Visit to the technical college: one stair-climbing robot

The college's robotics course wants a wheeled robot that climbs an ordinary staircase in front of a class, slowly enough to follow and with its workings in view. It carries no load and has no arm. A lecturer steers it by radio, in sight. They need one machine and no repeat is planned, so count on one a year.

The staircase is theirs and can't be changed. It is indoors, dry and carpeted. I measured risers of 198 mm and treads 233 mm deep, 14 steps in the flight. A stair-lift rail leaves 360 mm of clear width.

What they ask for:
- It climbs the whole flight on one battery charge, at no more than a minute a step.
- It stands unaided at every stage of a step. Nobody should have to hold it.
- If power is lost half way up, it stays where it is and nothing sinks.
- A stop button on the machine cuts all its drives.
- Between lectures it stands on the floor of a cupboard 700 mm deep, under a shelf 700 mm up.
- It weighs no more than 22 kg, since two people carry it between rooms.
- It turns on the spot on a level floor, to line up with the first step.
- The battery comes out without tools, because the college charges batteries in a separate room.

Our side: this goes to the prototype workshop. For a single machine we make no moulds or dies, and one fitter puts it together with hand tools. The college will do its own repairs later, so wearing parts should be ones that it can buy or that we can make again singly.

No machine standard was named. They would like to see it climb one step before it tries the flight.

## Design

**What one step demands**

The riser is 198 mm and the tread 233 mm. The parts come to an estimated 17.6 kg. I size for 18 kg, so the weight is 18 × 9.81 = 177 N. Three cases govern:
- Front wheels in the air: the centre of mass must lie behind the next wheels.
- Body in the air, held at its front and rear ends.
- Rear wheels in the air: the centre of mass must lie ahead of the wheels that stand.

The first and third contradict each other, so some mass has to move.

**Three sections that lift each other**

| Choice | Taken | Rejected, and why |
|---|---|---|
| Climbing | Mast on two driven wheels; front carriage with two driven wheels and rear carriage with a wheeled leg, both sliding on the mast | Three-wheel stars: arms of √((198² + 233²)/3) = 177 mm. With 100 mm wheels each star sweeps 454 mm, and two in line take 908 mm of the 700 |
| Balance | 4.1 kg shuttle on top rails, 355 mm of travel: 4.1 × 355 / 18 = 81 mm of shift | Moving only the 0.75 kg of batteries: 15 mm. Two lead weights on the shuttle instead of four: 2.5 × 355 / 18 = 49 mm, which leaves only about 15 mm of balance with the leg up |
| Lift | Ball screw, 4 mm lead | Belt on a 32 mm pulley: 200 N × 16 mm = 3.2 N m from a 1.2 N m gearmotor. Trapezoidal screw: it holds by itself, but friction takes most of the torque, so motor current says little about force |
| Rear wheels | Free omni wheels, which slide sideways as the driven wheels turn the robot | Castors: with 30 mm of trail the contact shifts 60 mm on reversing |

The front carriage rises, drives over the tread and stands on it. Both lifts then raise the mast, which rolls forward onto the tread. The shuttle runs forward, and the leg is drawn in and lifted.

**Lifts: 222 mm of travel for a 198 mm riser**

The mast is two 20 × 80 V-slot lengths of 500 mm, 92 mm apart. They are structure and guide rail at once, and both screws stand between them. From the middle wheels' contact, the front wheels reach 215 mm up and the leg 202 mm down. That clears the riser by 17 mm at the front but by only 4 mm under the middle wheels, and the tyres, stretched over their rims, take up to 1 mm of that.

Each screw is rated 200 N, more than the whole robot's 177 N. The controller limits current so that the peak is 400 N, which needs 400 × 4 / (2π × 0.9) = 283 N mm, or 0.28 N m. The gearmotor gives 1.2 N m at 360 rpm, so the speed is 360 × 4 / 60 = 24 mm/s. Two 6900 bearings, drawn up by a lock nut, take the thrust; the top bearing floats.

Each carriage runs on four V-wheels in rows 101 mm apart. With half the weight on the extended leg, 88 N acts 232 mm from the screw. Each row takes 88 × 232 / 101 = 202 N, so 101 N a wheel, along its axle. Eccentric spacers take out the play.

The printed blocks between the extrusions are clamped by tapped steel plates behind their tabs. At 2 kN a screw the plastic is squeezed at about 9 MPa.

**Wheels that hold without power**

Worm gearmotors give 3 N m at 27 rpm and lock when unpowered. On 104 mm wheels that is 58 N each and 147 mm/s. While the mast hangs, the motors of the front pair alone give 115 N; carpet at a tenth of the weight asks 18 N.

At the 7 N m peak, the shaft's flat, 6 mm wide and 19 mm long, would press a printed bore at 3 × 7,000 / (19 × 3²) = 123 MPa. A steel hexagon hub, 17 mm across flats and 10 mm long, brings that to 3 × 7,000 / (6 × 10 × 4.9²) = 15 MPa.

**Leg and shuttle drives**

| Axis | Needs | Has |
|---|---|---|
| Leg slide, 150 mm | Rolling in with up to 88 N on its wheels; a tenth of that on carpet is 9 N | 0.8 N m on a 17 mm pitch radius = 47 N; rated 40 N |
| Shuttle, 355 mm | Rolling 4.1 kg, a few newtons | 1 N m on a 20-tooth T5 pulley (15.9 mm) = 63 N; rated 40 N |

The leg's rack is fixed to the rear carriage and its back slides on a leg post, which takes the teeth's thrust.

**When the leg may leave the ground**

With the front axles 10 mm past their nosing, the lower riser lies 233 − 106 = 127 mm behind the middle axle. From its outer end the leg can roll in 212 − 127 = 85 mm before its wheels meet that riser. A cam on the rack closes a switch from 67 mm in, and the controller lifts the leg only with this switch and the shuttle's front switch both pressed. That leaves 18 mm in which to stop. At the full 145 mm/s these pass in 0.12 s, too fast for the driver, so the controller itself brakes the leg where the cam's switch closes. It is allowed 3 mm for that, as at the ends of its slide, and the leg goes further in only when the driver gives the command again. Every millimetre that the front axles stand beyond those 10 takes one off the 18, so the driver has to stop them by eye 10 to 25 mm past the nosing.

**Making a single machine**

Printing needs no tooling and lets most pieces lie so that their load runs along the layers.

| Pieces | Material | Process and what it asks |
|---|---|---|
| Mast, rails, cross bar | Aluminium 6063-T6 | Sawn, anodised; only the mast is drilled |
| Carriages, lids, leg, panels, tray, rack, upper blocks and most other prints | PLA | Printed; bearing seats milled afterwards |
| Motor block and mounts, wheel hubs, pinion, pulley, end caps, leg's motor plate, shuttle's motor shelf | PETG | Printed; stands motor warmth better than PLA |
| Deck halves, weight brackets | PLA | Printed solid, as ballast |
| Tyres | Natural rubber | Laser-cut from sheet, then turned |
| Nut plates | Steel S235 | Sawn, drilled, tapped, zinc plated |
| Metal spacers and sleeves | Aluminium 6061-T6 | Turned |
| Shield's spacers | Acetal | Turned |
| Shuttle's motor angle | Aluminium 5052-H32, 1.9 mm | Laser-cut, one bend |
| Shield, power board | FR4 | Circuit boards |

Gearmotors, ball screws, V-wheels, omni wheels, belt, driver modules, controller and four 800 g lead weights are bought.

**Power and moving leads**

A 22.2 V, 4 Ah pack feeds six motor drivers through a 15 A fuse and a relay. The stop button breaks the supply to the relay's coil and to the drivers' precharge. A separate power bank feeds the controller. The lecturer's radio link goes on its shield, but isn't in the model yet. Every lead that flexes is tied at both ends of its loop, and the loops hang outside the carriages.

**Building and mending it**

1. Join the mast on the motor block and fit the lift motors.
2. Lower in the screws with bearing block and lids.
3. Run both carriages up from below, screw down the lids, close with the top block.
4. Fit wheel drives, tray, leg rails and leg.
5. Fit top rails, shuttle and belt, then panels and wiring.

One fitter can do all this with hand tools and a soldering iron. The belt is tensioned by sliding the end caps. The packs lift out once their strap is undone.

**Check against the brief**

| Target | Verdict |
|---|---|
| 198 mm riser | Met on paper, with 3 to 4 mm under the middle wheels; thick carpet may use that up, so to be tested. If it does, the leg has to be 8 mm longer and the front axles 5 mm lower on their carriage, which gives 12 mm here and leaves 12 mm under the raised leg and the raised front wheels |
| 233 mm tread | Met on paper; stopping the leg within its 18 mm window is to be tested, as is placing the front axles, for which a crawl speed has to be set. The model's steps are only 196 mm deep and have to be redrawn |
| 360 mm clear width | Met: about 325 mm over axle ends and wiring, 320 mm over the weights |
| 700 mm depth, leg in or out | Met: 622 mm |
| 700 mm height | Met: 628 mm over the weights |
| 22 kg | About 17.6 kg estimated, before lift brakes; together these may add 0.4 kg, since the robot is sized for 18 kg; to be weighed |
| One minute a step | Three lifts at 8.3 s, shuttle 7 s, rolling about 4 s: 36 s without pauses; met if the driver is brisk |
| 14 steps a charge | Met: 14 × 36 s at the full 12 A is 1.7 Ah of 4 |
| Stands unaided | To be tested: an estimated 32 mm or more of balance with the leg up. Two weights would give 15 mm at 16 kg; the other two, 1.6 kg, stand 201 mm ahead of the middle axle: (16 × 15 + 1.6 × 201) / 17.6 = 32 mm. With the front wheels up, the shuttle's way back shifts this by 83 mm, to about 50 mm behind the middle axle |
| Holds without power | Wheels: met by the worms. Lifts: missed. The weight puts 0.1 N m on a gearbox, and only its friction holds it. That can fall with wear, so before release each lift needs a brake that closes without power. The motors end close above the tread, so it has to sit at the screws' upper ends, where the shuttle leaves 28 mm of height above the top block and 47 mm between its V-wheels. Still to be worked out are a brake that fits there, longer screw ends, its seat on the top block and its supply from behind the stop relay |
| Stop button | Not shown yet: it is to open the relay that feeds all six drivers, but that circuit isn't in the model and has to be drawn and tried before release |
| Turns on the spot | Met by driving the sides against each other: scrubbing asks about 177 N × 58 mm = 10 N m, and the four motors can give 4 × 58 N × 146 mm = 34 N m, of which the tyres' grip passes on up to 177 N × 146 mm = 26 N m |
| Battery out without tools | Met: strap and plug undo by hand, and the pack rises 61 mm to clear its tray, with over 200 mm free above it on a level floor |
| Wearing parts | Met: V-wheels, omni wheels, bearings and belt are bought, and tyres can be cut singly |

The balance is the weakest point. There is no tilt sensor, so the first step is climbed on a tether. Higher up, a fall could hurt someone below, so the shuttle carries four weights and not two, and the tether stays on for the whole flight until a tilt test shows that the balance is enough. The model doesn't yet have the lift brakes. Treads between about 250 and 290 mm don't suit this robot: the leg can't reach its cam. That doesn't touch this staircase, but it does limit use elsewhere.

design.py (build123d, millimetres) builds the pieces and their assembly, and ends with product, the parts list, where each made piece names the folder of its shop programs. Its other words: bodies: what moves as one, the first standing still; joins: how the copies of a body hold; joints: a tree, each at 0 in the pose drawn; couples: gears, screws, belts and cables; cables: drawn only; order: each copy with the way it comes from, and how far; show: about six seconds of the product at work; bends: pressed aside as the other moves; yearly: how many are made in a year; spec: the ratings, loads, sizes and flows of such a product; drives: what moves each axis. Part 1 of 4:

FILE: design.py
"""Six-wheeled stair-climbing robot, standing on three treads. X is to its right, Y forward, Z up."""

import math
from functools import cache

from build123d import *


UP, DOWN, RIGHT, LEFT, FORE, AFT = (0, 0, 1), (0, 0, -1), (1, 0, 0), (-1, 0, 0), (0, 1, 0), (0, -1, 0)
SIDES = (1, -1)  # right then left, or front then rear
HALF_TURNS, FLIP = [Pos(), Rot(0, 0, 180)], Rot(180, 0, 0)
CUT = Mode.SUBTRACT

# V-slot extrusion, 20 series, with its M5 slot nuts and 24 mm wheels
CELL, SLOT_MOUTH, SLOT_NECK, SLOT_LIP, SLOT_WIDE, SLOT_DEEP, CORE_HOLE = 20, 9.2, 6.2, 1.8, 11, 6.1, 4.2
SLOT_REACH = 5  # how far a screw goes into a slot
VEE_D, VEE_W, VEE_HUB, VEE_FLAT, VEE_BEARING, SPACER_L = 24, 10.2, 11, 6, 16, 6
VEE_PRELOAD, VEE_HOLE = 0.05, 5.2
ECCENTRIC_BOSS, ECCENTRIC_THROW, ECCENTRIC_SEAT = (7.12, 2.5), 0.79, 7.4  # the series' eccentric spacer, which presses a wheel to its rail
WIDE_WASHER_D = 12.5  # BS 4320 form C, which covers the eccentric's hole at any throw
VEE_OFF = VEE_D / 2 - (SLOT_MOUTH - VEE_FLAT) / 2 - VEE_PRELOAD  # from a wheel's axle to the face that it runs on

# Holes in prints
M3_CLEAR, M4_CLEAR, M5_CLEAR, M8_CLEAR = 3.4, 4.5, 5.5, 8.4
WOOD_D, WOOD_SHORT, WOOD_L, WOOD_LONG, WOOD_CLEAR, WOOD_PILOT, TAPPING_PILOT = 3.5, 16, 25, 40, 4, 2.7, 2.3
FIT, LEAD_IN = 0.2, 0.6  # play of a piece that is pushed into a print, and the chamfer that leads it in
BEARING_D, RADIAL_W, THRUST_W = 22, 7, 6  # bearings 608 and 6900
BEARING_SEAT = BEARING_D - 0.06
M3_INSERT = (4, 8)  # heat-set insert: the hole that it asks for, and its length. Its knurl stands proud of that and melts in

# Limit switch 20 x 10 with a long lever, from the middle between its holes
LIMIT_L, LIMIT_Y, LIMIT_T, LIMIT_PITCH, LIMIT_TAGS, LIMIT_SCREW, LIMIT_PILOT = 19.8, (-2.9, 6.6), 6.4, 9.5, (-8, 0, 8), 13, 1.9
LEVER_TIP, LEVER_TRIP, LEVER_FREE = 19, 10.5, 12  # where its tip is along the case, and how high when it trips and when it is free

# Wheels
TYRE_D, TYRE_W, TYRE_RIBS, HUB_D, HUB_GROOVE, HUB_X = 104, 20, 64, 94, 4, 136
TYRE_GRIP, TYRE_EDGE, RIB_R, BEAD_W = 2, 1, 1.2, 6  # the tyre's bore is that much smaller than the hub
TYRE_KEYS, KEY_W, KEY_R = 8, 6, 45.5  # lugs across the hub's groove drive the tyre's bead
WHEEL_HEX, SMALL_HEX, HEX_SCREW_Z = (17, 10), (12, 15), 4.5  # steel hubs on the flatted shafts, across flats and long
HUB_SCREW_Z, HUB_NUT_X = 14.5, 10
OMNI_D, OMNI_W, OMNI_X, ROLLERS, ROLLER_D, ROLLER_L = 100, 16, 134, 10, 17, 19

# Worm gearmotor GR-WM2, from its shaft and mounting face
WORM_X, WORM_T, WORM_SHAFT, WORM_FLAT, WORM_CAN, WORM_CAN_OFF, WORM_CAN_TOP = 96, 35, 10, 4, 36, 20, 103
WORM_BOLTS, WORM_GRIP = [(30, -12), (30, 11), (-12, 22)], 10

# Stance
RISER, GOING, FIRST_RISER_Y, STAIR_W = 198, 196, -88, 360
MID_AXLE_Z, FRONT_AXLE_Y = RISER + TYRE_D / 2, 116
TOP = MID_AXLE_Z + 469  # the mast's upper end
FRONT_AXLE_DROP, OMNI_DROP, RAIL_DROP = 206, 326, 77
FRONT_Z = MID_AXLE_Z + RISER + FRONT_AXLE_DROP  # top of the front lid
RAIL_Z = OMNI_D / 2 + OMNI_DROP  # top of the leg rails
REAR_Z = RAIL_Z + RAIL_DROP  # top of the rear lid
LEG_Y, SHUTTLE_Y = -268, 196
LID_LOW, LID_HIGH, LEG_IN, LEG_OUT = TOP - 270, TOP - 48, 148, 2  # limit switches trip at these ends
LIFT_OVERRUN, LEG_OVERRUN, SHUTTLE_OVERRUN = 2, 3, 2.5  # room to brake in, from there to the hard stops

# Mast; depths are measured down from its upper end
MAST_L, MAST_W, MAST_IN = 500, 4 * CELL, 46
FOOT_BREAK = 0.3  # all sawn edges of its lower end, which lie open to the hand, are broken so much
MAST_X, MAST_OUT = MAST_IN + CELL / 2, MAST_IN + CELL
SLOT_NEAR, SLOT_FAR = CELL / 2, 3 * CELL / 2
PLATE_T, PLATE_DOWN, PLATE_ROWS = 5, 60, (10, -10, -50)
SCREW_Y, LOBE_R, TAB_T, TAB_H = 30, 29, 7, 12
TOP_BLOCK, BEARING_BLOCK, MOTOR_BLOCK = (12, 31), (297, 313), (354, 385)  # upper and lower faces
BLOCK_SCREW_SUNK, TONGUE_W, TONGUE_H = 9, SLOT_NECK - FIT, 1.5  # the blocks' screws come through the mast, and tongues stand in its slots
BLOCK_TAB_T, TAB_SCREW_UP, NUT_PLATE = 6, 4, (30, 15.875, 5)  # a tapped steel plate stands in a groove behind each tab and clamps it to the mast
SWITCH_BAR_X, SWITCH_BAR_Y, SWITCH_BAR_H, SWITCH_BAR_HOLES, LIFT_LIMIT_Y = (23, 30), 36, 12, (10, 22), 26
LEAD_SLOT_X, LEAD_SLOT = 31.8, (10, 3.2)
STOP_Y, STOP_BOX, STOP_WALL, STOP_FLOOR, STOP_D = 24, (32, 54, 36), 3, 6, 16
MID_MOUNT_Z, MID_MOUNT_ROWS, CHEEK_RELIEF = (-27, 29), (20, -16), 15  # from the axle

# Lift drive: planetary gearmotor GR-EP-52, jaw coupling 25 x 30, ball screw SFU1204
LIFT_D, LIFT_FACE, LIFT_GEAR_L, LIFT_CAN_L, LIFT_SHAFT, LIFT_PCD = 52, 364, 48, 83, 12, 40
COUPLING_D, COUPLING_HUB, COUPLING_FOOT = 25, 10, 352
BALL_D, BALL_LEAD, JOURNAL_D, END_D = 12, 4, 10, 8
COLLAR_L, COLLAR_PITCH, COLLAR_SCREW_Z = 8, 1, 3.5  # lock nut M10 x 1 under the thrust bearings
CLIP_GROOVE, CLIP_T, CLIP_FLOAT = 6, 0.7, 1  # DIN 6799; it stands clear of the top bearing, which takes no thrust
NUT_D, NUT_L, NUT_FLANGE, NUT_FLANGE_T, NUT_FLATS, NUT_PCD = 24, 40, 40, 10, 30, 32  # ball nut SFU1204
FLANGE_WASHER = (3.2, 7, 0.5)  # ISO 7089 M3, over the flange's holes

# Carriages, from the top of the lid and the mast's axis
CARRIAGE_X, CARRIAGE_IN, CARRIAGE_OUT, CARRIAGE_H, LID_T = 88, SLOT_FAR + VEE_HUB / 2 + SPACER_L, 80, 168, 10
CHANNEL_X, CHANNEL_Y, GUIDE_ROWS = 40, 60, (-52, -153)
LID_HOLES = [(s * x, y) for s in SIDES for x, y in ((52, 49), (76, 71), (22, 70))]
MOUNT_IN, MOUNT_Y, MOUNT_H = 47, (56, 165), 58
MOUNT_HOLES, MOUNT_NUT_UP = [(54, 62), (81, 62), (67.5, 74)], 5  # through bolts into nuts in the carriage
TENON_X, TENON_Y, TENON_H = (52, 84), (68, CARRIAGE_OUT), 10
TRAY_X, TRAY_L, TRAY_H, TRAY_WALL, TRAY_BACK = 65, 65, 64, 3, 4
TRAY_HOLES = [(s * 52, z) for s in SIDES for z in (11, 58)]
BATTERY, BANK, BANK_X, NEST_H = (42, 48, 150), (20, 48, 110), -34, 26
BATTERY_Y = TRAY_BACK + BATTERY[1] / 2
STRAP_X, STRAP_Z, STRAP_W, STRAP_T = (BANK_X - BANK[0] / 2, BATTERY[0] / 2), 46, 20, 1.5  # round both packs and through the tray's back wall
SENSOR_AT, SENSOR, SENSOR_PAD, PAD_SQUEEZE, SENSOR_LEAD = (6, 30), (12, 4, 0.5), (12, 5, 2), 0.6, 1.6  # film thermistor on foam in the back wall, where the strap draws the pack
POWER_BOARD, POWER_AT, POWER_HOLES = (36, 56), (43, 33, 7), [(-13.5, -23.5), (13.5, 23.5)]
POWER_RESTS = [(15.5, -25.5), (-15.5, 25.5)]  # under the free corners, against the push of the plugs

# Leg slide, from the top of its rails and the middle of the posts
RAIL_X, RAIL_L, RAIL_START, RAIL_SCREW_Y, RAIL_SPARE_Y, RAIL_SPARE_D = 67, 280, -46, -51, -72, 3
RAIL_END = RAIL_START - RAIL_L
CAP_T, CAP_H, CHEEK_T, CHEEK_L, CHEEK_SCREW, CHEEK_SPARE = 10, 30, 5, 23, 16, 5
MODULE, PINION_TEETH, BACKLASH = 2, 17, 0.3
PINION_R = MODULE * PINION_TEETH / 2
RACK_PLAY, RACK_X, RACK_ROWS, RACK_FOOT_T, RACK_FOOT_HOLES = 0.3, 24, (-7, -23), 6, [(13, 6), (13, -35)]
POST_IN, POST_OUT, POST_Y, POST_TOP, POST_LAP, LEG_VEE_Y = 33, 53, 37, 22, 30, 25
LEG_LIMIT_Z, LEG_LEAD_HOLE, BUFFER_H = -5, (28.5, 8), 25
LEG_SAFE, CAM_H, CAM_W, CAM_RAMP, CAM_PRESS = 65, 4, 6, 16, 2.5  # a cam on the rack presses a third switch while the leg is drawn in so far or further
ARM_X, ARM_Y = -102, (-12, 6)  # an arm of the motor plate holds the leg's leads outside the wheels and the carriage
SIDE_IN, SIDE_OUT, SIDE_TOP, KNEE_X, KNEE_Z, FOOT_Z = 49, 61, -112, 84, -202, -347
LAP_HOLES = (-30, 0, 30)
HEAD_T, HEAD_HOLES, CLAMP_Y, CLAMP_Z, CLAMP_X = 7, [(s * 43, t * 12) for s in SIDES for t in SIDES], -40, 16, 11
WINDOW_T, WINDOW_W, WINDOW_Z = 6, 80, (-313, -173)
WINDOW_HOLES = [(s * x, z) for s in SIDES for x, z in ((42, -120), (59, -142), (66, -173), (66, -233), (66, -328))]
AXLE_Y, AXLE_BLOCK, AXLE_BLOCK_X, AXLE_HOLES, AXLE_GRIP = 8, (44, 42), (45, 109), [(56, -7), (56, 23)], 22
SHELF_T, SHELF_HOLE, OMNI_HUB_D, AXLE_WASHER_L = 8, (74, 22), 60, 2

# 37 mm spur gearmotors of the leg slide and the shuttle
SPUR_D, SPUR_L, SPUR_OFF, SPUR_SHAFT, SPUR_FLAT, SPUR_SHAFT_L, SPUR_PCD, SPUR_BOSS = 37, 24, 7, 6, 2.5, 22, 31, (12, 6)
SLIDE_CAN, SHUTTLE_CAN = (34, 31), (35, 27)
SLIDE_MOTOR_Y, SLIDE_FACE_Z, SLIDE_FLOOR, PINION_TOP = -5, 6, 4, -1
PINION_HUB, PINION_W = (26, 9), 14

# Top rails and shuttle, from the mast's upper end
TOP_RAIL_L, TOP_RAIL_START = 440, -196
END_L, END_R, TONGUE_L, TONGUE_T, TONGUE_HOLES = 42, 36, 40, 11, (-7, -32)
ANVIL_Y, ANVIL_L, ANVIL_W, ANVIL_START, BAR_W, BAR_TOP, BAR_SCREW_X = 31, 18, 16, 10, 66, 31, 24
CAP_PILOT_D, CAP_PILOT_ROWS = 2, (ANVIL_Y, 12)
DECK_Y, DECK_T, DECK_GAP, DECK_VEE_Y, DECK_SCREW_X = 46, 7, 6.2, 28, (14, 36)
DECK_FOOT = CELL / 2 + VEE_HUB / 2 + SPACER_L
DECK_TOP, DECK_REACH = DECK_FOOT + DECK_T, DECK_VEE_Y + VEE_D / 2 + SHUTTLE_OVERRUN
SHUTTLE_ENDS = (TOP_RAIL_START + DECK_REACH, TOP_RAIL_START + TOP_RAIL_L - DECK_REACH)
IDLER_D, IDLER_Y, IDLER_Z, IDLER_W, EAR_X = 22, 28, 39, 10, 21
BELT_PITCH, BELT_W, BELT_T, BELT_TOOTH, PULLEY_TEETH, PULLEY_D, PULLEY_FLANGE, PULLEY_Z = 5, 6, 1, 1.2, 20, 31, 38, 75  # T5
PULLEY_ENDS = (-12, 9)
BELT_TOP = IDLER_Z - IDLER_D / 2
BELT_ROOT, BELT_HALF, BELT_NIP = BELT_TOP - BELT_T, TOP_RAIL_L / 2 + END_L - 2, 0.2
CROSS_L, SHELF_X, SHELF_H, SHELF_SCREWS = 220, (-90, -18), 9.5, (-38, -80)
SHUTTLE_FACE_X, ANGLE_T, ANGLE_L, ANGLE_W, ANGLE_NOSE_R, ANGLE_SHAFT_HOLE = -19, 1.9, 50, 38, 18, 12.5
ANGLE_HOLES = [(x, s * 13) for x in (-28, -58) for s in SIDES]
BRACKET_T, BRACKET_W, BRACKET_Z = 16, 56, (DECK_FOOT, 104)
WEIGHT, WEIGHT_T, WEIGHT_Z, WEIGHT_BAR, WEIGHT_SLOT, WEIGHT_SUNK, WEIGHT_RELIEF = (66, 62), 25, 76, 14, (54, 7), 7, 1.5
TIE_Y, TIE_W, TIE_T = 18, 4.8, 1.2

# Electronics
PANEL_X, PANEL_T, PANEL_W, PANEL_Z, PANEL_RIB, PANEL_ROWS = 99, 6, 100, (-352, -93), 34, (-128, -319)
CRADLE, CRADLE_H, CRADLE_BASE, CRADLE_POST, CRADLE_Y, CRADLE_SCREW = 52, 24, 4, 10, -10, 14
CRADLE_ROWS = [-215 - CRADLE * k for k in range(3)]
LOOM_SCREW, LOOM_DOWN, LOOM_OFF, LOOM_D, LOOM_PAD = 10, 15, 8.5, 10, 3
BAND_AT, BAND_WAY, BAND_D = (109, -35, 596), (0.2, 0.1, -1), 5.8
LOOMS = {"Bus": 6.6, "Tray lead": 8.4, "Leg lead": 5.4, "Shuttle lead": 3.3}  # across each bundle that flexes; a tie with a screw eye grips it at both ends of its loop
EYE_OFF, EYE_PAD, EYE_SCREW, CARRIAGE_TIE_X, PANEL_TIE_Y = 9, 2, 8, 82, 44
DRIVER, DRIVER_HOLES, PCB_T = 50, 40, 1.6  # BTS7960 module
CARRIER_T, CARRIER_H, CARRIER_Z, CARRIER_SCREW, CARRIER_BOSS = 14, 78, -140, 32, 3
MEGA, MEGA_STACK = (101.6, 53.3), 11  # Arduino Mega 2560, from the corner at its power jack
MEGA_HOLES, SHIELD_HOLES = [(14, 2.5)], [(66, 35.6), (66, 7.6), (96.5, 2.5)]
MEGA_RESTS = [(15.2, 50.8), (90.2, 50.8)]  # holes that lie too near the sockets for a screw head
HEADER_PITCH, HEADER_H = 2.54, 8.4
MEGA_HEADERS = {"power": (27.94, 2.54, 8, 1), "analogue": (50.8, 2.54, 8, 1), "analogue 8": (73.66, 2.54, 8, 1), "high": (18.8, 50.8, 10, 1),  # first pin, columns, rows
                "low": (45.72, 50.8, 8, 1), "serial": (68.58, 50.8, 8, 1), "double": (93.98, 7.62, 2, 18)}
SHIELD_X, SHIELD_Y = (22, 101), (-2, 55)
XH, PH, VH, XT30 = 2.5, 2, 3.96, 5  # pitches of the keyed plugs; for each, its first pin and the step to the next
SHIELD_PLUGS = {"right": (29, 44, XH, 0), "left": (58.5, 44, XH, 0), "lifts": (27, 34, PH, 0), "shuttle": (48, 34, PH, 0), "leg": (26, 20, PH, 0), "power": (43, 20, PH, 0)}
POWER_PLUGS = {"battery": (-9, 24.4, XT30, 0), "right": (13.4, -4.5, 0, -VH), "left": (-13.4, -4.5 - 3 * VH, 0, VH), "signal": (-6, -24, PH, 0), "stop": (3.5, 17.2, XH, 0),
               "thermistor": (3.5, 24, PH, 0)}


def spot(x, y, z, out=UP, along=None):
    """A place whose z axis points out of the face that it lies on."""
    return Location(Plane((x, y, z), along or (RIGHT if out[0] == 0 else FORE), out))


def slab(x0, x1, y0, y1, z0, z1, mode=Mode.ADD):
    with Locations(((x0 + x1) / 2, (y0 + y1) / 2, (z0 + z1) / 2)):
        Box(abs(x1 - x0), abs(y1 - y0), abs(z1 - z0), mode=mode)


def boss(places, d, height):
    with Locations(*places):
        Cylinder(d / 2, height, align=(Align.CENTER, Align.CENTER, Align.MIN))


def drill(places, d, depth):
    with Locations(*places):
        Cylinder(d / 2, depth, align=(Align.CENTER, Align.CENTER, Align.MAX), mode=CUT)


def countersink(places, depth, d=WOOD_CLEAR, head=2 * WOOD_D):
    drill(places, d, depth)
    with Locations(*places):
        Cone(d / 2, head / 2, (head - d) / 2, align=(Align.CENTER, Align.CENTER, Align.MAX), mode=CUT)


def teardrop(places, d, depth, turn):
    """A hole that is printed lying: its roof comes to a point, so many degrees from the place's x axis."""
    drill(places, d, depth)
    with Locations(*[p * Rot(0, 0, turn - 45) for p in places]):
        Box(d / 2, d / 2, depth, align=(Align.MIN, Align.MIN, Align.MAX), mode=CUT)


def eccentric_seats(places, depth):
    """Holes for eccentric spacers, which stand half way through their throw. They go right through, so that the bolt moves with its spacer."""
    drill([p * Pos(0, ECCENTRIC_THROW, 0) for p in places], ECCENTRIC_SEAT, depth)


def pocket(outline, depth):
    """A pocket with a lead-in; its outline is sketched at the lead-in's foot."""
    extrude(outline, LEAD_IN - depth, mode=CUT)
    extrude(outline, LEAD_IN, taper=-45, mode=CUT)


def square_pocket(place, w, h, depth):
    with BuildSketch(Plane(place).offset(-LEAD_IN)) as outline:
        Rectangle(w + FIT, h + FIT)
    pocket(outline.sketch, depth)


def hub_pocket(z, size):
    """Takes a hexagon hub from below, with a flat toward +X."""
    with BuildSketch(Plane(spot(0, 0, z + LEAD_IN, DOWN))) as outline:
        RegularPolygon(size[0] / 2 + FIT / 2, 6, major_radius=False, rotation=30)
    pocket(outline.sketch, size[1])


def pilot(places, length=WOOD_L, d=WOOD_PILOT):
    """Pilot holes for screws whose heads lie at these places."""
    drill(places, d, length + 1)


def eye_pilots(eyes):
    pilot(lifted(eyes, EYE_PAD), EYE_SCREW, TAPPING_PILOT)


def seat(places, d, depth):
    """A round pocket, with its lead-in."""
    countersink(places, depth, d, d + 1)


def lifted(places, by):
    return [p * Pos(0, 0, by) for p in places]


def within(frames, places):
    return [f * p for f in frames for p in places]


def ring_of(count, diameter, z=0, first=45, out=UP):
    angles = [math.radians(first + 360 * k / count) for k in range(count)]
    return [spot(diameter / 2 * math.cos(a), diameter / 2 * math.sin(a), z, out) for a in angles]


def turned(points):
    """Revolves an outline of (radius, z) about Z."""
    with BuildSketch(Plane.XZ) as outline:
        with BuildLine():
            Polyline(*points, close=True)
        make_face()
    revolve(outline.sketch, Axis.Z)


def flatted_bore(d, flat, z0, z1, play=FIT):
    """A bore for a shaft whose flat looks along +X."""
    with BuildSketch(Plane.XY.offset(z0)) as outline:
        Circle(d / 2 + play / 2)
        with Locations((flat + play / 2, 0)):
            Rectangle(d, d, align=(Align.MIN, Align.CENTER), mode=CUT)
    extrude(outline.sketch, z1 - z0, mode=CUT)


# ---------------------------------------------------------------- Places of fasteners, in their pieces' coordinates

PLATE_SLOTS = [spot(0, s * SLOT_FAR, z, RIGHT, FORE if z > 0 else UP) for z in PLATE_ROWS for s in SIDES]
TAB_FACES = {"top": (-TOP_BLOCK[0], 1), "bearing": (-BEARING_BLOCK[0], 1), "motor": (-MOTOR_BLOCK[1], -1)}  # the face that a block's tabs stand on, and whether up or down
TAB_Z = {block: z + way * TAB_SCREW_UP for block, (z, way) in TAB_FACES.items()}
TAB_PLATES = {block: [spot(s * (MAST_IN - BLOCK_TAB_T), 0, z, (s, 0, 0)) for s in SIDES] for block, z in TAB_Z.items()}
NUT_PLATE_HOLES = [spot(s * SLOT_NEAR, 0, 0) for s in SIDES]
MAST_HOLES = [spot(CELL / 2, s * SLOT_NEAR, MAST_L + z, RIGHT) for z in TAB_Z.values() for s in SIDES]
SWITCH_BARS = {"bearing": Pos(0, 0, -BEARING_BLOCK[0]), "top": Pos(0, 0, -TOP_BLOCK[1]) * FLIP}
SWITCH_BAR_SCREWS = [spot(x, 0, SWITCH_BAR_H) for x in SWITCH_BAR_HOLES]
LIFT_LIMITS = [spot(SWITCH_BAR_X[1] + LIMIT_T / 2, s * LIFT_LIMIT_Y, TOP - LID_HIGH - TOP_BLOCK[1] - LEVER_TRIP, (s, 0, 0), (0, s, 0)) for s in SIDES]
STOP_AT = spot(-MAST_OUT - PLATE_T, STOP_Y, sum(PLATE_ROWS[1:]) / 2, LEFT)
STOP_SCREWS = [spot(SLOT_FAR - STOP_Y, s * (PLATE_ROWS[1] - PLATE_ROWS[2]) / 2, STOP_FLOOR) for s in SIDES]
LIFT_BOLTS = within([Pos(0, s * SCREW_Y, -MOTOR_BLOCK[0]) for s in SIDES], ring_of(4, LIFT_PCD))
MID_SLOTS = [spot(MAST_X, s * MAST_W / 2, z, (0, s, 0), UP) for s in SIDES for z in MID_MOUNT_ROWS]
WORM_FACE = {s: spot(s * WORM_X, 0, 0, (s, 0, 0), (0, s, 0)) for s in SIDES}
WORM_SCREWS = [spot(x, y, -WORM_GRIP, DOWN) for x, y in WORM_BOLTS]
GUIDES = [spot(s * (MAST_OUT + VEE_OFF), SLOT_FAR, z, FORE) for z in GUIDE_ROWS for s in SIDES]
LID_SCREWS = [spot(x, y, 0) for x, y in LID_HOLES]
GUIDE_ECCENTRICS = [p * FLIP for p in lifted(GUIDES[1::2], CARRIAGE_IN - SLOT_FAR)]
NUT_INSERTS = within([Pos(0, SCREW_Y, 0)], ring_of(4, NUT_PCD, -LID_T, out=DOWN))
MOUNT_BOLTS = {s: [spot(s * x, y, -CARRIAGE_H - MOUNT_H, DOWN, FORE) for x, y in MOUNT_HOLES] for s in SIDES}
TRAY_AT = Pos(0, CARRIAGE_OUT, -CARRIAGE_H)
TRAY_SCREWS = [spot(x, TRAY_BACK, z, FORE) for x, z in TRAY_HOLES]
SENSOR_SEAT = spot(SENSOR_AT[0], TRAY_BACK, SENSOR_AT[1], FORE)
POWER_SCREWS = within([Pos(POWER_AT)], [spot(x, y, PCB_T) for x, y in POWER_HOLES])
RAIL_SLOTS = {y: [spot(s * (RAIL_X + CELL / 2), y, -CELL / 2, (s, 0, 0)) for s in SIDES]
              for y in (RAIL_SCREW_Y, RAIL_SPARE_Y, RAIL_END + CHEEK_SCREW, RAIL_END + CHEEK_SPARE)}
RACK_FOOT_SCREWS = [spot(x, -CARRIAGE_OUT - RACK_FOOT_T, z, AFT) for x, z in RACK_FOOT_HOLES]
RACK_END_SCREWS = [spot(RACK_X, RAIL_END - CAP_T, z, AFT) for z in RACK_ROWS]
LEG_GUIDES = {s: [spot(s * RAIL_X, t * LEG_VEE_Y, z, (s, 0, 0)) for z in (VEE_OFF, -CELL - VEE_OFF) for t in SIDES] for s in SIDES}
LEG_ECCENTRICS = [p * Rot(0, 0, 90) for p in lifted(LEG_GUIDES[1][2:], -VEE_HUB / 2 - SPACER_L)]
LEG_LIMITS = [spot(POST_IN - LIMIT_T / 2, s * (POST_Y + LEG_OVERRUN - LEVER_TRIP), LEG_LIMIT_Z, (s, 0, 0), DOWN) for s in SIDES]
SAFE_LIMIT = spot(POST_IN - LIMIT_T / 2, 0, CAM_H - CAM_PRESS + LEVER_FREE, RIGHT, AFT)
LAP_SCREWS = {s: [spot(s * SIDE_OUT, y, SIDE_TOP - POST_LAP / 2, (s, 0, 0)) for y in LAP_HOLES] for s in SIDES}
HEAD_SCREWS = [spot(x, y, POST_TOP + HEAD_T) for x, y in HEAD_HOLES]
WINDOW_SCREWS = [spot(x, -POST_Y - WINDOW_T, z, AFT) for x, z in WINDOW_HOLES]
AXLE_TOP = -OMNI_DROP + AXLE_BLOCK[1] / 2
AXLE_SCREWS = {s: [spot(s * x, y, AXLE_TOP - AXLE_GRIP, DOWN) for x, y in AXLE_HOLES] for s in SIDES}
SHELF_SCREW = {s: [spot(s * SHELF_HOLE[0], SHELF_HOLE[1], AXLE_TOP + SHELF_T)] for s in SIDES}
TONGUE_SLOTS = [spot(s * MAST_X, y, 0, DOWN, FORE) for s in SIDES for y in TONGUE_HOLES]
BAR_SCREWS = [spot(s * BAR_SCREW_X, ANVIL_Y, BAR_TOP) for s in SIDES]
CAP_LIMIT = spot(MAST_IN - VEE_OFF, -VEE_D / 2 - SHUTTLE_OVERRUN, CELL / 2, DOWN, (1, 1, 0)) * Pos(-LEVER_TIP, -LEVER_TRIP - VEE_D / 2, 0)  # a deck wheel presses it
DECK_GUIDES = [spot(MAST_IN - VEE_OFF, s * DECK_VEE_Y, CELL / 2) for s in SIDES]
DECK_ECCENTRICS = [p * FLIP for p in lifted(DECK_GUIDES, DECK_FOOT - CELL / 2)]
DECK_SLOTS = [spot(x, 0, DECK_TOP, DOWN) for x in DECK_SCREW_X]
IDLERS = [spot(0, s * IDLER_Y, IDLER_Z, RIGHT) for s in SIDES]
CROSS_TOP = DECK_TOP + CELL
SHELF_SLOTS = [spot(x, 0, CROSS_TOP) for x in SHELF_SCREWS]
ANGLE_SCREWS = [spot(x, y, CROSS_TOP + SHELF_H + ANGLE_T) for x, y in ANGLE_HOLES]
BRACKET_SLOT = spot(CROSS_L / 2 - BRACKET_T / 2, 0, DECK_TOP, DOWN)
SHUTTLE_MOTOR = spot(SHUTTLE_FACE_X, 0, PULLEY_Z, RIGHT, UP)
SPUR_HOLES = within([Pos(SPUR_OFF, 0, 0)], ring_of(6, SPUR_PCD, first=30))
SPUR_SCREWS = SPUR_HOLES[:2] + SPUR_HOLES[4:]
PANEL_SLOTS = {s: [spot(s * MAST_OUT, t * SLOT_NEAR, z, (s, 0, 0), UP) for z in PANEL_ROWS for t in SIDES] for s in SIDES}
LOOM_SLOTS = [spot(s * MAST_X, -MAST_W / 2, -LOOM_SCREW, AFT, DOWN) for s in SIDES]
CRADLES = {s: [spot(s * PANEL_X, CRADLE_Y, z, (s, 0, 0)) for z in CRADLE_ROWS] for s in SIDES}
CRADLE_SCREWS = [spot(0, s * CRADLE_SCREW, CRADLE_BASE) for s in SIDES]
DRIVER_SCREWS = [spot(s * DRIVER_HOLES / 2, s * DRIVER_HOLES / 2, CRADLE_H + PCB_T) for s in SIDES]
CARRIER_AT = spot(-PANEL_X, 0, CARRIER_Z, LEFT)
CARRIER_SCREWS = [spot(0, s * CARRIER_SCREW, CARRIER_T) for s in SIDES]
MEGA_AT = Pos(-MEGA[0] / 2, -MEGA[1] / 2, CARRIER_T + CARRIER_BOSS)
MEGA_SCREWS = [spot(x, y, PCB_T) for x, y in MEGA_HOLES]
SHIELD_SCREWS = [spot(x, y, 2 * PCB_T + MEGA_STACK) for x, y in SHIELD_HOLES]
# The ties' eyes; each place's x axis points to the loop
CARRIAGE_BUS_EYES = [spot(s * CARRIAGE_TIE_X, CARRIAGE_OUT, GUIDE_ROWS[0] - 25, FORE, UP) for s in SIDES]
CARRIAGE_TRAY_EYE = spot(-CARRIAGE_TIE_X, CARRIAGE_OUT, GUIDE_ROWS[0] + 29, FORE, DOWN)
PANEL_BUS_EYES = [spot(s * PANEL_X, PANEL_TIE_Y, -262, (s, 0, 0), UP) for s in SIDES]
PANEL_TRAY_EYE, PANEL_LEG_EYE = spot(-PANEL_X, PANEL_TIE_Y, -202, LEFT, UP), spot(-PANEL_X, -40, -199, LEFT, AFT)
PANEL_SHUTTLE_EYE = spot(PANEL_X, PANEL_TIE_Y - EYE_OFF, -195, RIGHT, FORE)
ARM_EYE, BRACKET_EYE = spot(ARM_X + 5, sum(ARM_Y) / 2 + EYE_OFF / 2, POST_TOP + HEAD_T, UP, AFT), spot(CROSS_L / 2 - BRACKET_T, -11, 57, LEFT, AFT)


def limit_screws(switches, out):
    """Two screws for each limit switch, on its face that looks this way."""
    centres = [(p * Pos(s * LIMIT_PITCH / 2, 0, 0)).position for p in switches for s in SIDES]
    return [spot(*(centre + Vector(out) * LIMIT_T / 2), out) for centre in centres]


LIFT_LIMIT_SCREWS, LEG_LIMIT_SCREWS, CAP_LIMIT_SCREWS = limit_screws(LIFT_LIMITS, RIGHT), limit_screws(LEG_LIMITS, LEFT), limit_screws([CAP_LIMIT], UP)
SAFE_LIMIT_SCREWS = limit_screws([SAFE_LIMIT], LEFT)


# ---------------------------------------------------------------- Extrusions


def profile_outline(cells):
    """The outline of a V-slot section, one cell along X and so many along Y."""
    v = (SLOT_MOUTH - SLOT_NECK) / 2
    half = [(SLOT_MOUTH / 2, 0), (SLOT_NECK / 2, v), (SLOT_NECK / 2, SLOT_LIP), (SLOT_WIDE / 2, SLOT_LIP), (SLOT_WIDE / 2, 3.4), (2.8, SLOT_DEEP)]
    slot = [(-u, d) for u, d in half] + half[::-1]
    points = []
    for (ox, oy), count, off in (((1, 0), cells, 1), ((0, 1), 1, cells), ((-1, 0), cells, 1), ((0, -1), 1, cells)):
        end = count * CELL / 2 - 0.8
        run = [(-end, 0), *((CELL * (k - (count - 1) / 2) + u, d) for k in range(count) for u, d in slot), (end, 0)]
        points += [(ox * (off * CELL / 2 - d) - oy * u, oy * (off * CELL / 2 - d) + ox * u) for u, d in run]
    return points


def profile_cores(cells):
    return [(0, CELL * (k - (cells - 1) / 2)) for k in range(cells)]


def profile_voids(cells):
    half = [(8.2, 2.7), (6.2, 2.7), (2.8, 6.1)]
    void = half + [(-x, y) for x, y in half[::-1]]
    void += [(-x, -y) for x, y in void]
    return [[(x, y + CELL * (k - cells / 2)) for x, y in void] for k in range(1, cells)]


def extrusion(cells, length):
    with BuildPart() as part:
        with BuildSketch():
            Polygon(*profile_outline(cells), align=None)
            for void in profile_voids(cells):
                Polygon(*void, align=None, mode=CUT)
            with Locations(*profile_cores(cells)):
                Circle(CORE_HOLE / 2, mode=CUT)
        extrude(amount=length)
    return part.part


@cache
def make_mast():
    with BuildPart() as part:
        add(extrusion(MAST_W // CELL, MAST_L))
        drill(MAST_HOLES, M5_CLEAR, CELL)
        drill(MAST_HOLES, BLOCK_SCREW_SUNK, SLOT_DEEP)
    return part.part


@cache
def make_top_rail():
    return extrusion(1, TOP_RAIL_L)


@cache
def make_leg_rail():
    return extrusion(1, RAIL_L)


@cache
def make_cross_bar():
    return extrusion(1, CROSS_L)


# ---------------------------------------------------------------- Mast


@cache
def make_mast_plate():
    with BuildPart() as part:
        with BuildSketch(Plane.YZ):
            with Locations((0, (CELL - PLATE_DOWN) / 2)):
                RectangleRounded(MAST_W, CELL + PLATE_DOWN, 5)
        extrude(amount=PLATE_T)
        drill(lifted(PLATE_SLOTS, PLATE_T), M5_CLEAR, PLATE_T)
    return part.part


def lobed_block(faces, name, tab_w):
    """A block between the mast's extrusions, with a lobe round each screw and a tab on each side."""
    with BuildSketch(Plane.XY.offset(-faces[1])) as plan:
        Rectangle(2 * MAST_IN, MAST_W)
        with Locations(*[(0, s * SCREW_Y) for s in SIDES]):
            Circle(LOBE_R)
        fillet([v for v in plan.vertices() if 20 < abs(v.X) < 35 and abs(abs(v.Y) - MAST_W / 2) < 0.01], 12)
    extrude(plan.sketch, faces[1] - faces[0])
    (face, way), (long, high, thick), back = TAB_FACES[name], NUT_PLATE, MAST_IN - BLOCK_TAB_T
    for s in SIDES:
        square_pocket(spot(s * (back - (thick + FIT) / 2), 0, face, (0, 0, way)), thick, long, high / 2 - TAB_SCREW_UP)
        slab(s * MAST_IN, s * back, -tab_w / 2, tab_w / 2, face - way * LEAD_IN, face + way * TAB_H)
        for t in SIDES:
            slab(s * MAST_IN, s * (MAST_IN + TONGUE_H), t * SLOT_FAR - TONGUE_W / 2, t * SLOT_FAR + TONGUE_W / 2, -faces[1], -faces[0])
    drill(lifted(within(TAB_PLATES[name], NUT_PLATE_HOLES), BLOCK_TAB_T), M5_CLEAR, BLOCK_TAB_T)
    if name in SWITCH_BARS:
        pilot(within([SWITCH_BARS[name]], SWITCH_BAR_SCREWS))


def screw_axes(depth, out=UP):
    return [spot(0, s * SCREW_Y, -depth, out) for s in SIDES]


@cache
def make_top_block():
    with BuildPart() as part:
        lobed_block(TOP_BLOCK, "top", MAST_W)
        drill(screw_axes(TOP_BLOCK[0]), 16, TOP_BLOCK[1] - TOP_BLOCK[0])
        seat(screw_axes(TOP_BLOCK[0]), BEARING_SEAT, RADIAL_W)  # bearing 608
        nut_top = LID_HIGH - TOP + LIFT_OVERRUN + NUT_L - NUT_FLANGE_T - LID_T
        countersink(screw_axes(TOP_BLOCK[1], DOWN), TOP_BLOCK[1] + nut_top, NUT_D + 1, NUT_D + 2)  # its floor is the lift's hard stop
        with BuildSketch(Plane.XY.offset(-TOP_BLOCK[1])):  # for the limit switches' leads
            with Locations((LEAD_SLOT_X, 0)):
                SlotOverall(*LEAD_SLOT, rotation=90)
        extrude(amount=TOP_BLOCK[1] - TOP_BLOCK[0], mode=CUT)
    return part.part


@cache
def make_bearing_block():
    with BuildPart() as part:
        lobed_block(BEARING_BLOCK, "bearing", 36)
        drill(screw_axes(BEARING_BLOCK[0]), 19, BEARING_BLOCK[1] - BEARING_BLOCK[0])
        seat(screw_axes(BEARING_BLOCK[0]) + screw_axes(BEARING_BLOCK[1], DOWN), BEARING_SEAT, THRUST_W)  # bearings 6900
    return part.part


@cache
def make_motor_block():
    with BuildPart() as part:
        lobed_block(MOTOR_BLOCK, "motor", 36)
        seat(screw_axes(MOTOR_BLOCK[1], DOWN), LIFT_D + 2 * FIT, MOTOR_BLOCK[1] - LIFT_FACE)
        drill(screw_axes(MOTOR_BLOCK[0]), 30, LIFT_FACE - MOTOR_BLOCK[0])
        drill(LIFT_BOLTS, M5_CLEAR, LIFT_FACE - MOTOR_BLOCK[0])
    return part.part


@cache
def make_nut_plate():
    """Flat bar with two M5 threads, which spreads the screws' pull over a tab"""
    long, high, thick = NUT_PLATE
    with BuildPart() as part:
        Box(long, high, thick, align=(Align.CENTER, Align.CENTER, Align.MAX))
        drill(NUT_PLATE_HOLES, 5, thick)
    return part.part


@cache
def make_switch_bar():
    """Carries one limit switch for each lift, on the bearing block and under the top block"""
    with BuildPart() as part:
        slab(*SWITCH_BAR_X, -SWITCH_BAR_Y, SWITCH_BAR_Y, 0, SWITCH_BAR_H)
        slab(SWITCH_BAR_HOLES[0] - 6, SWITCH_BAR_X[0], -6, 6, 0, SWITCH_BAR_H)
        countersink(SWITCH_BAR_SCREWS, SWITCH_BAR_H)
        pilot(LIFT_LIMIT_SCREWS, LIMIT_SCREW, LIMIT_PILOT)
    return part.part


@cache
def make_stop_box():
    """Holds the stop button, on two screws of the left mast plate"""
    w, h, deep = STOP_BOX
    with BuildPart() as part:
        with BuildSketch():
            RectangleRounded(w, h, 5)
        extrude(amount=deep)
        drill([spot(0, 0, 0, DOWN)], w - 2 * STOP_WALL, deep - STOP_WALL)
        seat([spot(0, 0, deep)], STOP_D + FIT, STOP_WALL)
        drill([spot(-w / 2, 0, 7, LEFT)], 4, w / 2)  # for the lead
        drill(STOP_SCREWS, M5_CLEAR, STOP_FLOOR)
        drill(lifted(STOP_SCREWS, deep - STOP_FLOOR), 9.5, deep - STOP_FLOOR)
    return part.part


def gearmotor_seat(face, thick):
    """Clearance for the worm gearbox's boss, and its three counterbored bolts."""
    screws = within([face], WORM_SCREWS)
    seat([face], 29, thick)
    drill(screws, M4_CLEAR, WORM_GRIP)
    drill(lifted(screws, thick - WORM_GRIP), 10, thick - WORM_GRIP)


@cache
def make_middle_mount():
    with BuildPart() as part:
        slab(MAST_IN, WORM_X, -MAST_W / 2 - TAB_T, MAST_W / 2 + TAB_T, *MID_MOUNT_Z)
        chamfer(part.edges().filter_by(Axis.Z).group_by(Axis.X)[-1], 4)
        square_pocket(spot(MAST_IN, 0, 0, LEFT), MAST_W, MAST_W, CELL)
        for s in SIDES:  # slits let the cheeks spring to the extrusion's true width
            slab(MAST_OUT, MAST_OUT + CHEEK_RELIEF, s * (MAST_W + FIT) / 2, s * (MAST_W / 2 - 1), *MID_MOUNT_Z, CUT)
        drill(lifted(MID_SLOTS, TAB_T), M5_CLEAR, TAB_T)
        gearmotor_seat(WORM_FACE[1], WORM_X - MAST_OUT)
    return part.part


def side_panel(s):
    with BuildPart() as part:
        with BuildSketch(Plane.YZ.offset(s * PANEL_X)):
            with Locations((0, sum(PANEL_Z) / 2)):
                RectangleRounded(PANEL_W, PANEL_Z[1] - PANEL_Z[0], 8)
        extrude(amount=-s * PANEL_T)
        slab(s * MAST_OUT, s * (PANEL_X - PANEL_T), -PANEL_RIB / 2, PANEL_RIB / 2, *PANEL_Z)
        drill(lifted(PANEL_SLOTS[s], PLATE_T), M5_CLEAR, PLATE_T)
        drill(lifted(PANEL_SLOTS[s], PANEL_X - MAST_OUT), 9.5, PANEL_X - MAST_OUT - PLATE_T)
        pilot(within(CRADLES[s], CRADLE_SCREWS))
        if s < 0:
            pilot(within([CARRIER_AT], CARRIER_SCREWS))
        eye_pilots([PANEL_BUS_EYES[0], PANEL_SHUTTLE_EYE] if s > 0 else [PANEL_BUS_EYES[1], PANEL_TRAY_EYE, PANEL_LEG_EYE])
    return part.part


@cache
def make_right_panel():
    return side_panel(1)


@cache
def make_left_panel():
    return side_panel(-1)


@cache
def make_cradle():
    with BuildPart() as part:
        with BuildSketch():
            RectangleRounded(CRADLE, CRADLE - FIT, 1.5)
        extrude(amount=CRADLE_H)
        for plane in (Plane.XZ, Plane.YZ):
            with BuildSketch(plane):
                with Locations((0, CRADLE_BASE + CRADLE_H)):
                    RectangleRounded(CRADLE - 2 * CRADLE_POST, 2 * CRADLE_H, 5)
            extrude(amount=CRADLE, both=True, mode=CUT)
        countersink(CRADLE_SCREWS, CRADLE_BASE)
        pilot(DRIVER_SCREWS, 9.5, TAPPING_PILOT)
    return part.part


@cache
def make_controller_carrier():
    with BuildPart() as part:
        with BuildSketch():
            RectangleRounded(PANEL_W, CARRIER_H, 6)
        extrude(amount=CARRIER_T)
        chamfer(part.edges().group_by(Axis.Z)[0], 2)
        boss([MEGA_AT * Pos(x, y, -CARRIER_BOSS) for x, y in MEGA_HOLES + MEGA_RESTS + SHIELD_HOLES], 7, CARRIER_BOSS)
        countersink(CARRIER_SCREWS, CARRIER_T)
        pilot(within([MEGA_AT], MEGA_SCREWS), 9.5, TAPPING_PILOT)
        pilot(within([MEGA_AT], SHIELD_SCREWS), 22, TAPPING_PILOT)
    return part.part


@cache
def make_shield():
    """Mega shield: radio, its 3.3 V regulator, the transistors for relay and precharge, and the plugs for drivers, limit switches and power board"""
    with BuildPart() as part:
        slab(*SHIELD_X, *SHIELD_Y, 0, PCB_T)
        drill([spot(x, y, PCB_T) for x, y in SHIELD_HOLES], 3.2, PCB_T)
    return part.part


@cache
def make_power_board():
    """Fuses, stop relay, switched precharge, current shunts and the plugs of both motor buses"""
    with BuildPart() as part:
        Box(*POWER_BOARD, PCB_T, align=(Align.CENTER, Align.CENTER, Align.MIN))
        drill([spot(x, y, PCB_T) for x, y in POWER_HOLES], 3.2, PCB_T)
    return part.part


# ---------------------------------------------------------------- Carriages


def carriage_body():
    slab(-CARRIAGE_X, CARRIAGE_X, CARRIAGE_IN, CARRIAGE_OUT, -CARRIAGE_H, -LID_T)
    with BuildSketch(Plane.XY.offset(-CARRIAGE_H)) as channel:  # passes the blocks' lobes and the motor
        RectangleRounded(2 * CHANNEL_X, 2 * CHANNEL_Y, 14)
    extrude(channel.sketch, CARRIAGE_H, mode=CUT)
    bolts = lifted(GUIDES, CARRIAGE_OUT - SLOT_FAR)
    drill(bolts, VEE_HOLE, CARRIAGE_OUT - CARRIAGE_IN)
    eccentric_seats(GUIDE_ECCENTRICS, CARRIAGE_OUT - CARRIAGE_IN)
    pilot(LID_SCREWS)

@cache
def make_front_carriage():
    with BuildPart() as part:
        carriage_body()
        across, high = NUTS[5]
        for s in SIDES:
            slab(*[s * x for x in TENON_X], *TENON_Y, -CARRIAGE_H - TENON_H, -CARRIAGE_H)
            drill(MOUNT_BOLTS[s], M5_CLEAR, MOUNT_H + 12)
            for x, y in MOUNT_HOLES:  # the nuts slide in from the inner face
                square_pocket(spot(s * x, CARRIAGE_IN, -CARRIAGE_H + MOUNT_NUT_UP + (high + FIT) / 2, AFT), across, high, y - CARRIAGE_IN + 0.6 * across)
        pilot(within([TRAY_AT], TRAY_SCREWS), WOOD_SHORT)
        eye_pilots([*CARRIAGE_BUS_EYES, CARRIAGE_TRAY_EYE])
    return part.part


@cache
def make_rear_carriage():
    rails = Rot(0, 0, 180) * Pos(0, 0, -RAIL_DROP)
    with BuildPart() as part:
        carriage_body()
        for s in SIDES:
            square_pocket(spot(s * (RAIL_X - FIT / 2), CARRIAGE_OUT, -RAIL_DROP - CELL / 2, FORE), CELL, CELL, CARRIAGE_OUT + RAIL_START)
        wall = CARRIAGE_X - RAIL_X - CELL / 2
        for y, d in ((RAIL_SCREW_Y, M5_CLEAR), (RAIL_SPARE_Y, RAIL_SPARE_D)):
            drill(within([rails], lifted(RAIL_SLOTS[y], wall)), d, wall)
        pilot(within([rails], RACK_FOOT_SCREWS))
    return part.part


@cache
def make_lid():
    with BuildPart() as part:
        with BuildSketch() as plan:
            with Locations((0, (CARRIAGE_IN + CARRIAGE_OUT) / 2)):
                Rectangle(2 * CARRIAGE_X, CARRIAGE_OUT - CARRIAGE_IN)
            with Locations((0, SCREW_Y)):
                Circle(24)
                Rectangle(48, CARRIAGE_IN - SCREW_Y, align=(Align.CENTER, Align.MIN))
            fillet([v for v in plan.vertices() if abs(v.X) < 30 and abs(v.Y - CARRIAGE_IN) < 0.01], 8)
        extrude(amount=-LID_T)
        seat([spot(0, SCREW_Y, -LID_T, DOWN)], NUT_D + FIT, LID_T)  # ball nut SFU1204
        drill(NUT_INSERTS, M3_INSERT[0], M3_INSERT[1] + 1)
        countersink(LID_SCREWS, LID_T)
    return part.part


def front_mount(s):
    with BuildPart() as part:
        slab(s * MOUNT_IN, s * WORM_X, *MOUNT_Y, -CARRIAGE_H - MOUNT_H, -CARRIAGE_H)
        chamfer(part.edges().filter_by(Axis.Z).group_by(Axis.X)[-1 if s > 0 else 0], 5)
        face = Pos(0, FRONT_AXLE_Y, -FRONT_AXLE_DROP) * WORM_FACE[s]
        gearmotor_seat(face, WORM_X - MOUNT_IN)
        drill([face * spot(13, 22, MOUNT_IN - WORM_X, DOWN)], 15, WORM_X - MOUNT_IN - WORM_GRIP)
        square_pocket(spot(s * sum(TENON_X) / 2, sum(TENON_Y) / 2, -CARRIAGE_H), TENON_X[1] - TENON_X[0], TENON_Y[1] - TENON_Y[0], TENON_H + 2 * FIT)
        teardrop(MOUNT_BOLTS[s], M5_CLEAR, MOUNT_H, -90 * s)
    return part.part


@cache
def make_right_front_mount():
    return front_mount(1)


@cache
def make_left_front_mount():
    return front_mount(-1)


@cache
def make_battery_tray():
    inner = TRAY_X - TRAY_WALL
    with BuildPart() as part:
        slab(-TRAY_X, TRAY_X, 0, TRAY_L, 0, TRAY_H)
        chamfer(part.edges().filter_by(Axis.Z).group_by(Axis.Y)[-1], 2.5)
        slab(-inner, inner, TRAY_BACK, TRAY_L - TRAY_WALL, TRAY_WALL, TRAY_H, CUT)
        (left, right), front, band = STRAP_X, TRAY_BACK + BATTERY[1], (STRAP_Z - STRAP_W / 2 - 0.5, STRAP_Z + STRAP_W / 2 + 0.5)
        slab(left - 2.5, right + 2.5, TRAY_BACK, front + 2.5, TRAY_WALL, NEST_H)  # nest for both packs
        slab(BANK_X, 0, TRAY_BACK, front - 4, TRAY_WALL, band[1])
        for x, w in ((0, BATTERY[0]), (BANK_X, BANK[0])):
            slab(x - w / 2 - 0.5, x + w / 2 + 0.5, TRAY_BACK, front + 0.5, TRAY_WALL, TRAY_H, CUT)
        slab(left, right, 0, STRAP_T + FIT, *band, CUT)  # the strap's way behind the wall
        for x, s in zip((right, left), SIDES):
            slab(x - s, x + s * (STRAP_T + 0.5), 0, TRAY_BACK, *band, CUT)
        sunk, (x, z) = SENSOR[2] + SENSOR_PAD[2] - PAD_SQUEEZE, SENSOR_AT
        square_pocket(SENSOR_SEAT, *SENSOR_PAD[:2], sunk)
        slab(x, right + 8, TRAY_BACK - sunk, TRAY_BACK, z - SENSOR_LEAD / 2 - FIT, z + SENSOR_LEAD / 2 + FIT, CUT)  # the thermistor's lead passes behind the pack
        boss([Pos(POWER_AT[0] + x, POWER_AT[1] + y, TRAY_WALL) for x, y in POWER_HOLES], 7, POWER_AT[2] - TRAY_WALL)
        boss([Pos(POWER_AT[0] + x, POWER_AT[1] + y, TRAY_WALL) for x, y in POWER_RESTS], 4, POWER_AT[2] - TRAY_WALL)
        drill(POWER_SCREWS, TAPPING_PILOT, 10)
        countersink(TRAY_SCREWS, TRAY_BACK)
        drill(lifted(TRAY_SCREWS, TRAY_L - TRAY_BACK), 12, TRAY_WALL)
        for x, z in TRAY_HOLES[1::2]:
            slab(x - 6, x + 6, TRAY_L - TRAY_WALL, TRAY_L, z, TRAY_H, CUT)
    return part.part


def bead(r):
    """The hub's groove, and the tyre's bead that lies in it, as (radius, z) from the inner face outward."""
    near, far = (TYRE_W - BEAD_W) / 2, (TYRE_W + BEAD_W) / 2
    return [(r, 0), (r, near - HUB_GROOVE), (r - HUB_GROOVE, near), (r - HUB_GROOVE, far), (r, far + HUB_GROOVE), (r, TYRE_W)]


def tyre_keys():
    with BuildSketch() as keys:
        with PolarLocations(KEY_R, TYRE_KEYS, 180 / TYRE_KEYS):
            Rectangle(HUB_GROOVE, KEY_W, align=(Align.MAX, Align.CENTER))
    return keys.sketch


@cache
def make_wheel_hub():
    across, high = NUTS[4]
    with BuildPart() as part:
        turned([(0, 0), *bead(HUB_D / 2), (0, TYRE_W)])
        extrude(tyre_keys(), TYRE_W)
        hub_pocket(0, WHEEL_HEX)
        flatted_bore(WORM_SHAFT, WORM_FLAT, 0, TYRE_W)
        drill([spot(HUB_D / 2, 0, HUB_SCREW_Z, RIGHT)], M4_CLEAR, HUB_D / 2 - WORM_FLAT)
        slab(HUB_NUT_X - FIT, HUB_NUT_X + high, -(across + FIT) / 2, (across + FIT) / 2, HUB_SCREW_Z - 0.6 * across, TYRE_W, CUT)  # trap for the nut
    return part.part


@cache
def make_tyre():
    r = TYRE_D / 2
    with BuildPart() as part:
        turned([*bead((HUB_D - TYRE_GRIP) / 2), (r - TYRE_EDGE, TYRE_W), (r, TYRE_W - TYRE_EDGE), (r, TYRE_EDGE), (r - TYRE_EDGE, 0)])
        extrude(tyre_keys(), TYRE_W, mode=CUT)
        with BuildSketch():
            with PolarLocations(r, TYRE_RIBS, 180 / TYRE_RIBS):
                Circle(RIB_R)
        extrude(amount=TYRE_W, mode=CUT)
    return part.part


# ---------------------------------------------------------------- Leg


@cache
def make_rail_cap():
    out = RAIL_X + CELL / 2
    with BuildPart() as part:
        slab(-out - CHEEK_T, out + CHEEK_T, RAIL_END - CAP_T, RAIL_END + CHEEK_L, -CAP_H, 0)
        fillet(part.edges().filter_by(Axis.Z).group_by(Axis.Y)[0], 3)
        slab(-out, out, RAIL_END, RAIL_END + CHEEK_L, -CAP_H, 0, CUT)
        for x0, x1 in ((POST_IN, POST_OUT), (LIMIT_T - POST_IN, -POST_OUT)):  # hard stops for the posts; the left one also presses the limit switch
            slab(x0, x1, RAIL_END, LEG_Y - LEG_OUT - LEG_OVERRUN - POST_Y, -BUFFER_H, 0)
        drill(lifted(RAIL_SLOTS[RAIL_END + CHEEK_SCREW] + RAIL_SLOTS[RAIL_END + CHEEK_SPARE], CHEEK_T), M5_CLEAR, CHEEK_T)
        countersink(RACK_END_SCREWS, CAP_T)
    return part.part


@cache
def make_rack():
    """Its back slides on the right post, which takes the pinion's thrust."""
    pitch, slope = math.pi * MODULE, math.tan(math.radians(20))
    tip, root, gap = PINION_R - MODULE, PINION_R + 1.25 * MODULE, pitch / 4 + BACKLASH / 4
    back = POST_IN - RACK_PLAY
    with BuildPart() as part:
        slab(tip, back, RAIL_END, -CARRIAGE_OUT, -CAP_H, 0)
        chamfer(part.edges().filter_by(Axis.Y).group_by(Axis.X)[-1].sort_by(Axis.Z)[0], 9)
        with BuildSketch(Plane.YZ.offset(back)):
            crest, end = [LEG_Y - LEVER_TIP + drawn_in for drawn_in in (LEG_SAFE + CAM_RAMP / 2, LEG_IN + 2 * LEG_OVERRUN)]  # the switch trips half a ramp before the crest
            Polygon((crest - CAM_RAMP, 0), (end + CAM_H, 0), (end, CAM_H), (crest, CAM_H), align=None)
        extrude(amount=-CAM_W)
        with BuildSketch():
            with Locations(*[(0, LEG_Y + SLIDE_MOTOR_Y + SPUR_OFF + k * pitch) for k in range(-4, 28)]):
                Polygon(*[(x, s * (gap - (x - PINION_R) * slope)) for x, s in ((tip, -1), (root, -1), (root, 1), (tip, 1))], align=None)
        extrude(amount=-CAP_H, mode=CUT)
        slab(5, back, -CARRIAGE_OUT - RACK_FOOT_T, -CARRIAGE_OUT, -42, 12)
        countersink(RACK_FOOT_SCREWS, RACK_FOOT_T)
        pilot(RACK_END_SCREWS)
    return part.part


def small_hub_seat(z, length, reach):
    """The pocket for a hexagon hub on a 6 mm shaft, and the way for its set screw."""
    hub_pocket(z, SMALL_HEX)
    drill([spot(0, 0, z, DOWN)], SPUR_SHAFT + 0.5, length)
    drill([spot(reach, 0, z + HEX_SCREW_Z, RIGHT)], M3_CLEAR, reach)


@cache
def make_pinion():
    base, root, tip = PINION_R * math.cos(math.radians(20)), PINION_R - 1.25 * MODULE, PINION_R + MODULE

    def flank(r, s):
        unroll = math.acos(base / max(r, base))
        a = (math.pi * MODULE / 2 - BACKLASH / 2) / (2 * PINION_R) + math.tan(math.radians(20)) - math.radians(20) - math.tan(unroll) + unroll
        return r * math.cos(a), s * r * math.sin(a)

    radii = [base + (tip - base) * k / 4 for k in range(5)]
    with BuildSketch() as tooth:
        with BuildLine():
            for s in SIDES:
                Spline(*[flank(r, s) for r in radii])
            Line(flank(tip, 1), flank(tip, -1))
            Polyline(flank(base, 1), flank(root - 0.5, 1), flank(root - 0.5, -1), flank(base, -1))
        make_face()
    with BuildPart() as part:
        with BuildSketch(Plane.XY.offset(PINION_HUB[1])):
            Circle(root)
            with PolarLocations(0, PINION_TEETH):
                add(tooth.sketch)
        extrude(amount=PINION_W)
        boss([Pos()], *PINION_HUB)
        small_hub_seat(0, PINION_HUB[1] + PINION_W, PINION_HUB[0] / 2)
    return part.part


@cache
def make_leg_post():
    with BuildPart() as part:
        slab(POST_IN, POST_OUT, -POST_Y, POST_Y, SIDE_TOP - POST_LAP, POST_TOP)
        slab(SIDE_IN, POST_OUT, -POST_Y, POST_Y, SIDE_TOP - POST_LAP, SIDE_TOP, CUT)  # half lap
        stand = RAIL_X - VEE_HUB / 2 - POST_OUT
        with Locations(*lifted(LEG_GUIDES[1][:2], -VEE_HUB / 2)):
            Cone(10, 5, stand, align=(Align.CENTER, Align.CENTER, Align.MAX))
        with Locations(*LEG_ECCENTRICS):
            Cone(10, 8, stand - SPACER_L, align=(Align.CENTER, Align.CENTER, Align.MAX))
        slab(RAIL_X - CELL / 2 - 1, RAIL_X, -POST_Y, POST_Y, -1, 1, CUT)
        drill(LEG_GUIDES[1], VEE_HOLE, RAIL_X - POST_IN)
        eccentric_seats(LEG_ECCENTRICS, POST_OUT + stand - SPACER_L - POST_IN)
        pilot(LEG_LIMIT_SCREWS + SAFE_LIMIT_SCREWS, LIMIT_SCREW, LIMIT_PILOT)
        pilot(LAP_SCREWS[1] + HEAD_SCREWS[:2])
        x, z = WINDOW_HOLES[0]
        pilot([spot(x, s * (POST_Y + WINDOW_T), z, (0, s, 0)) for s in SIDES])  # both edges, so that one post serves both sides
    return part.part
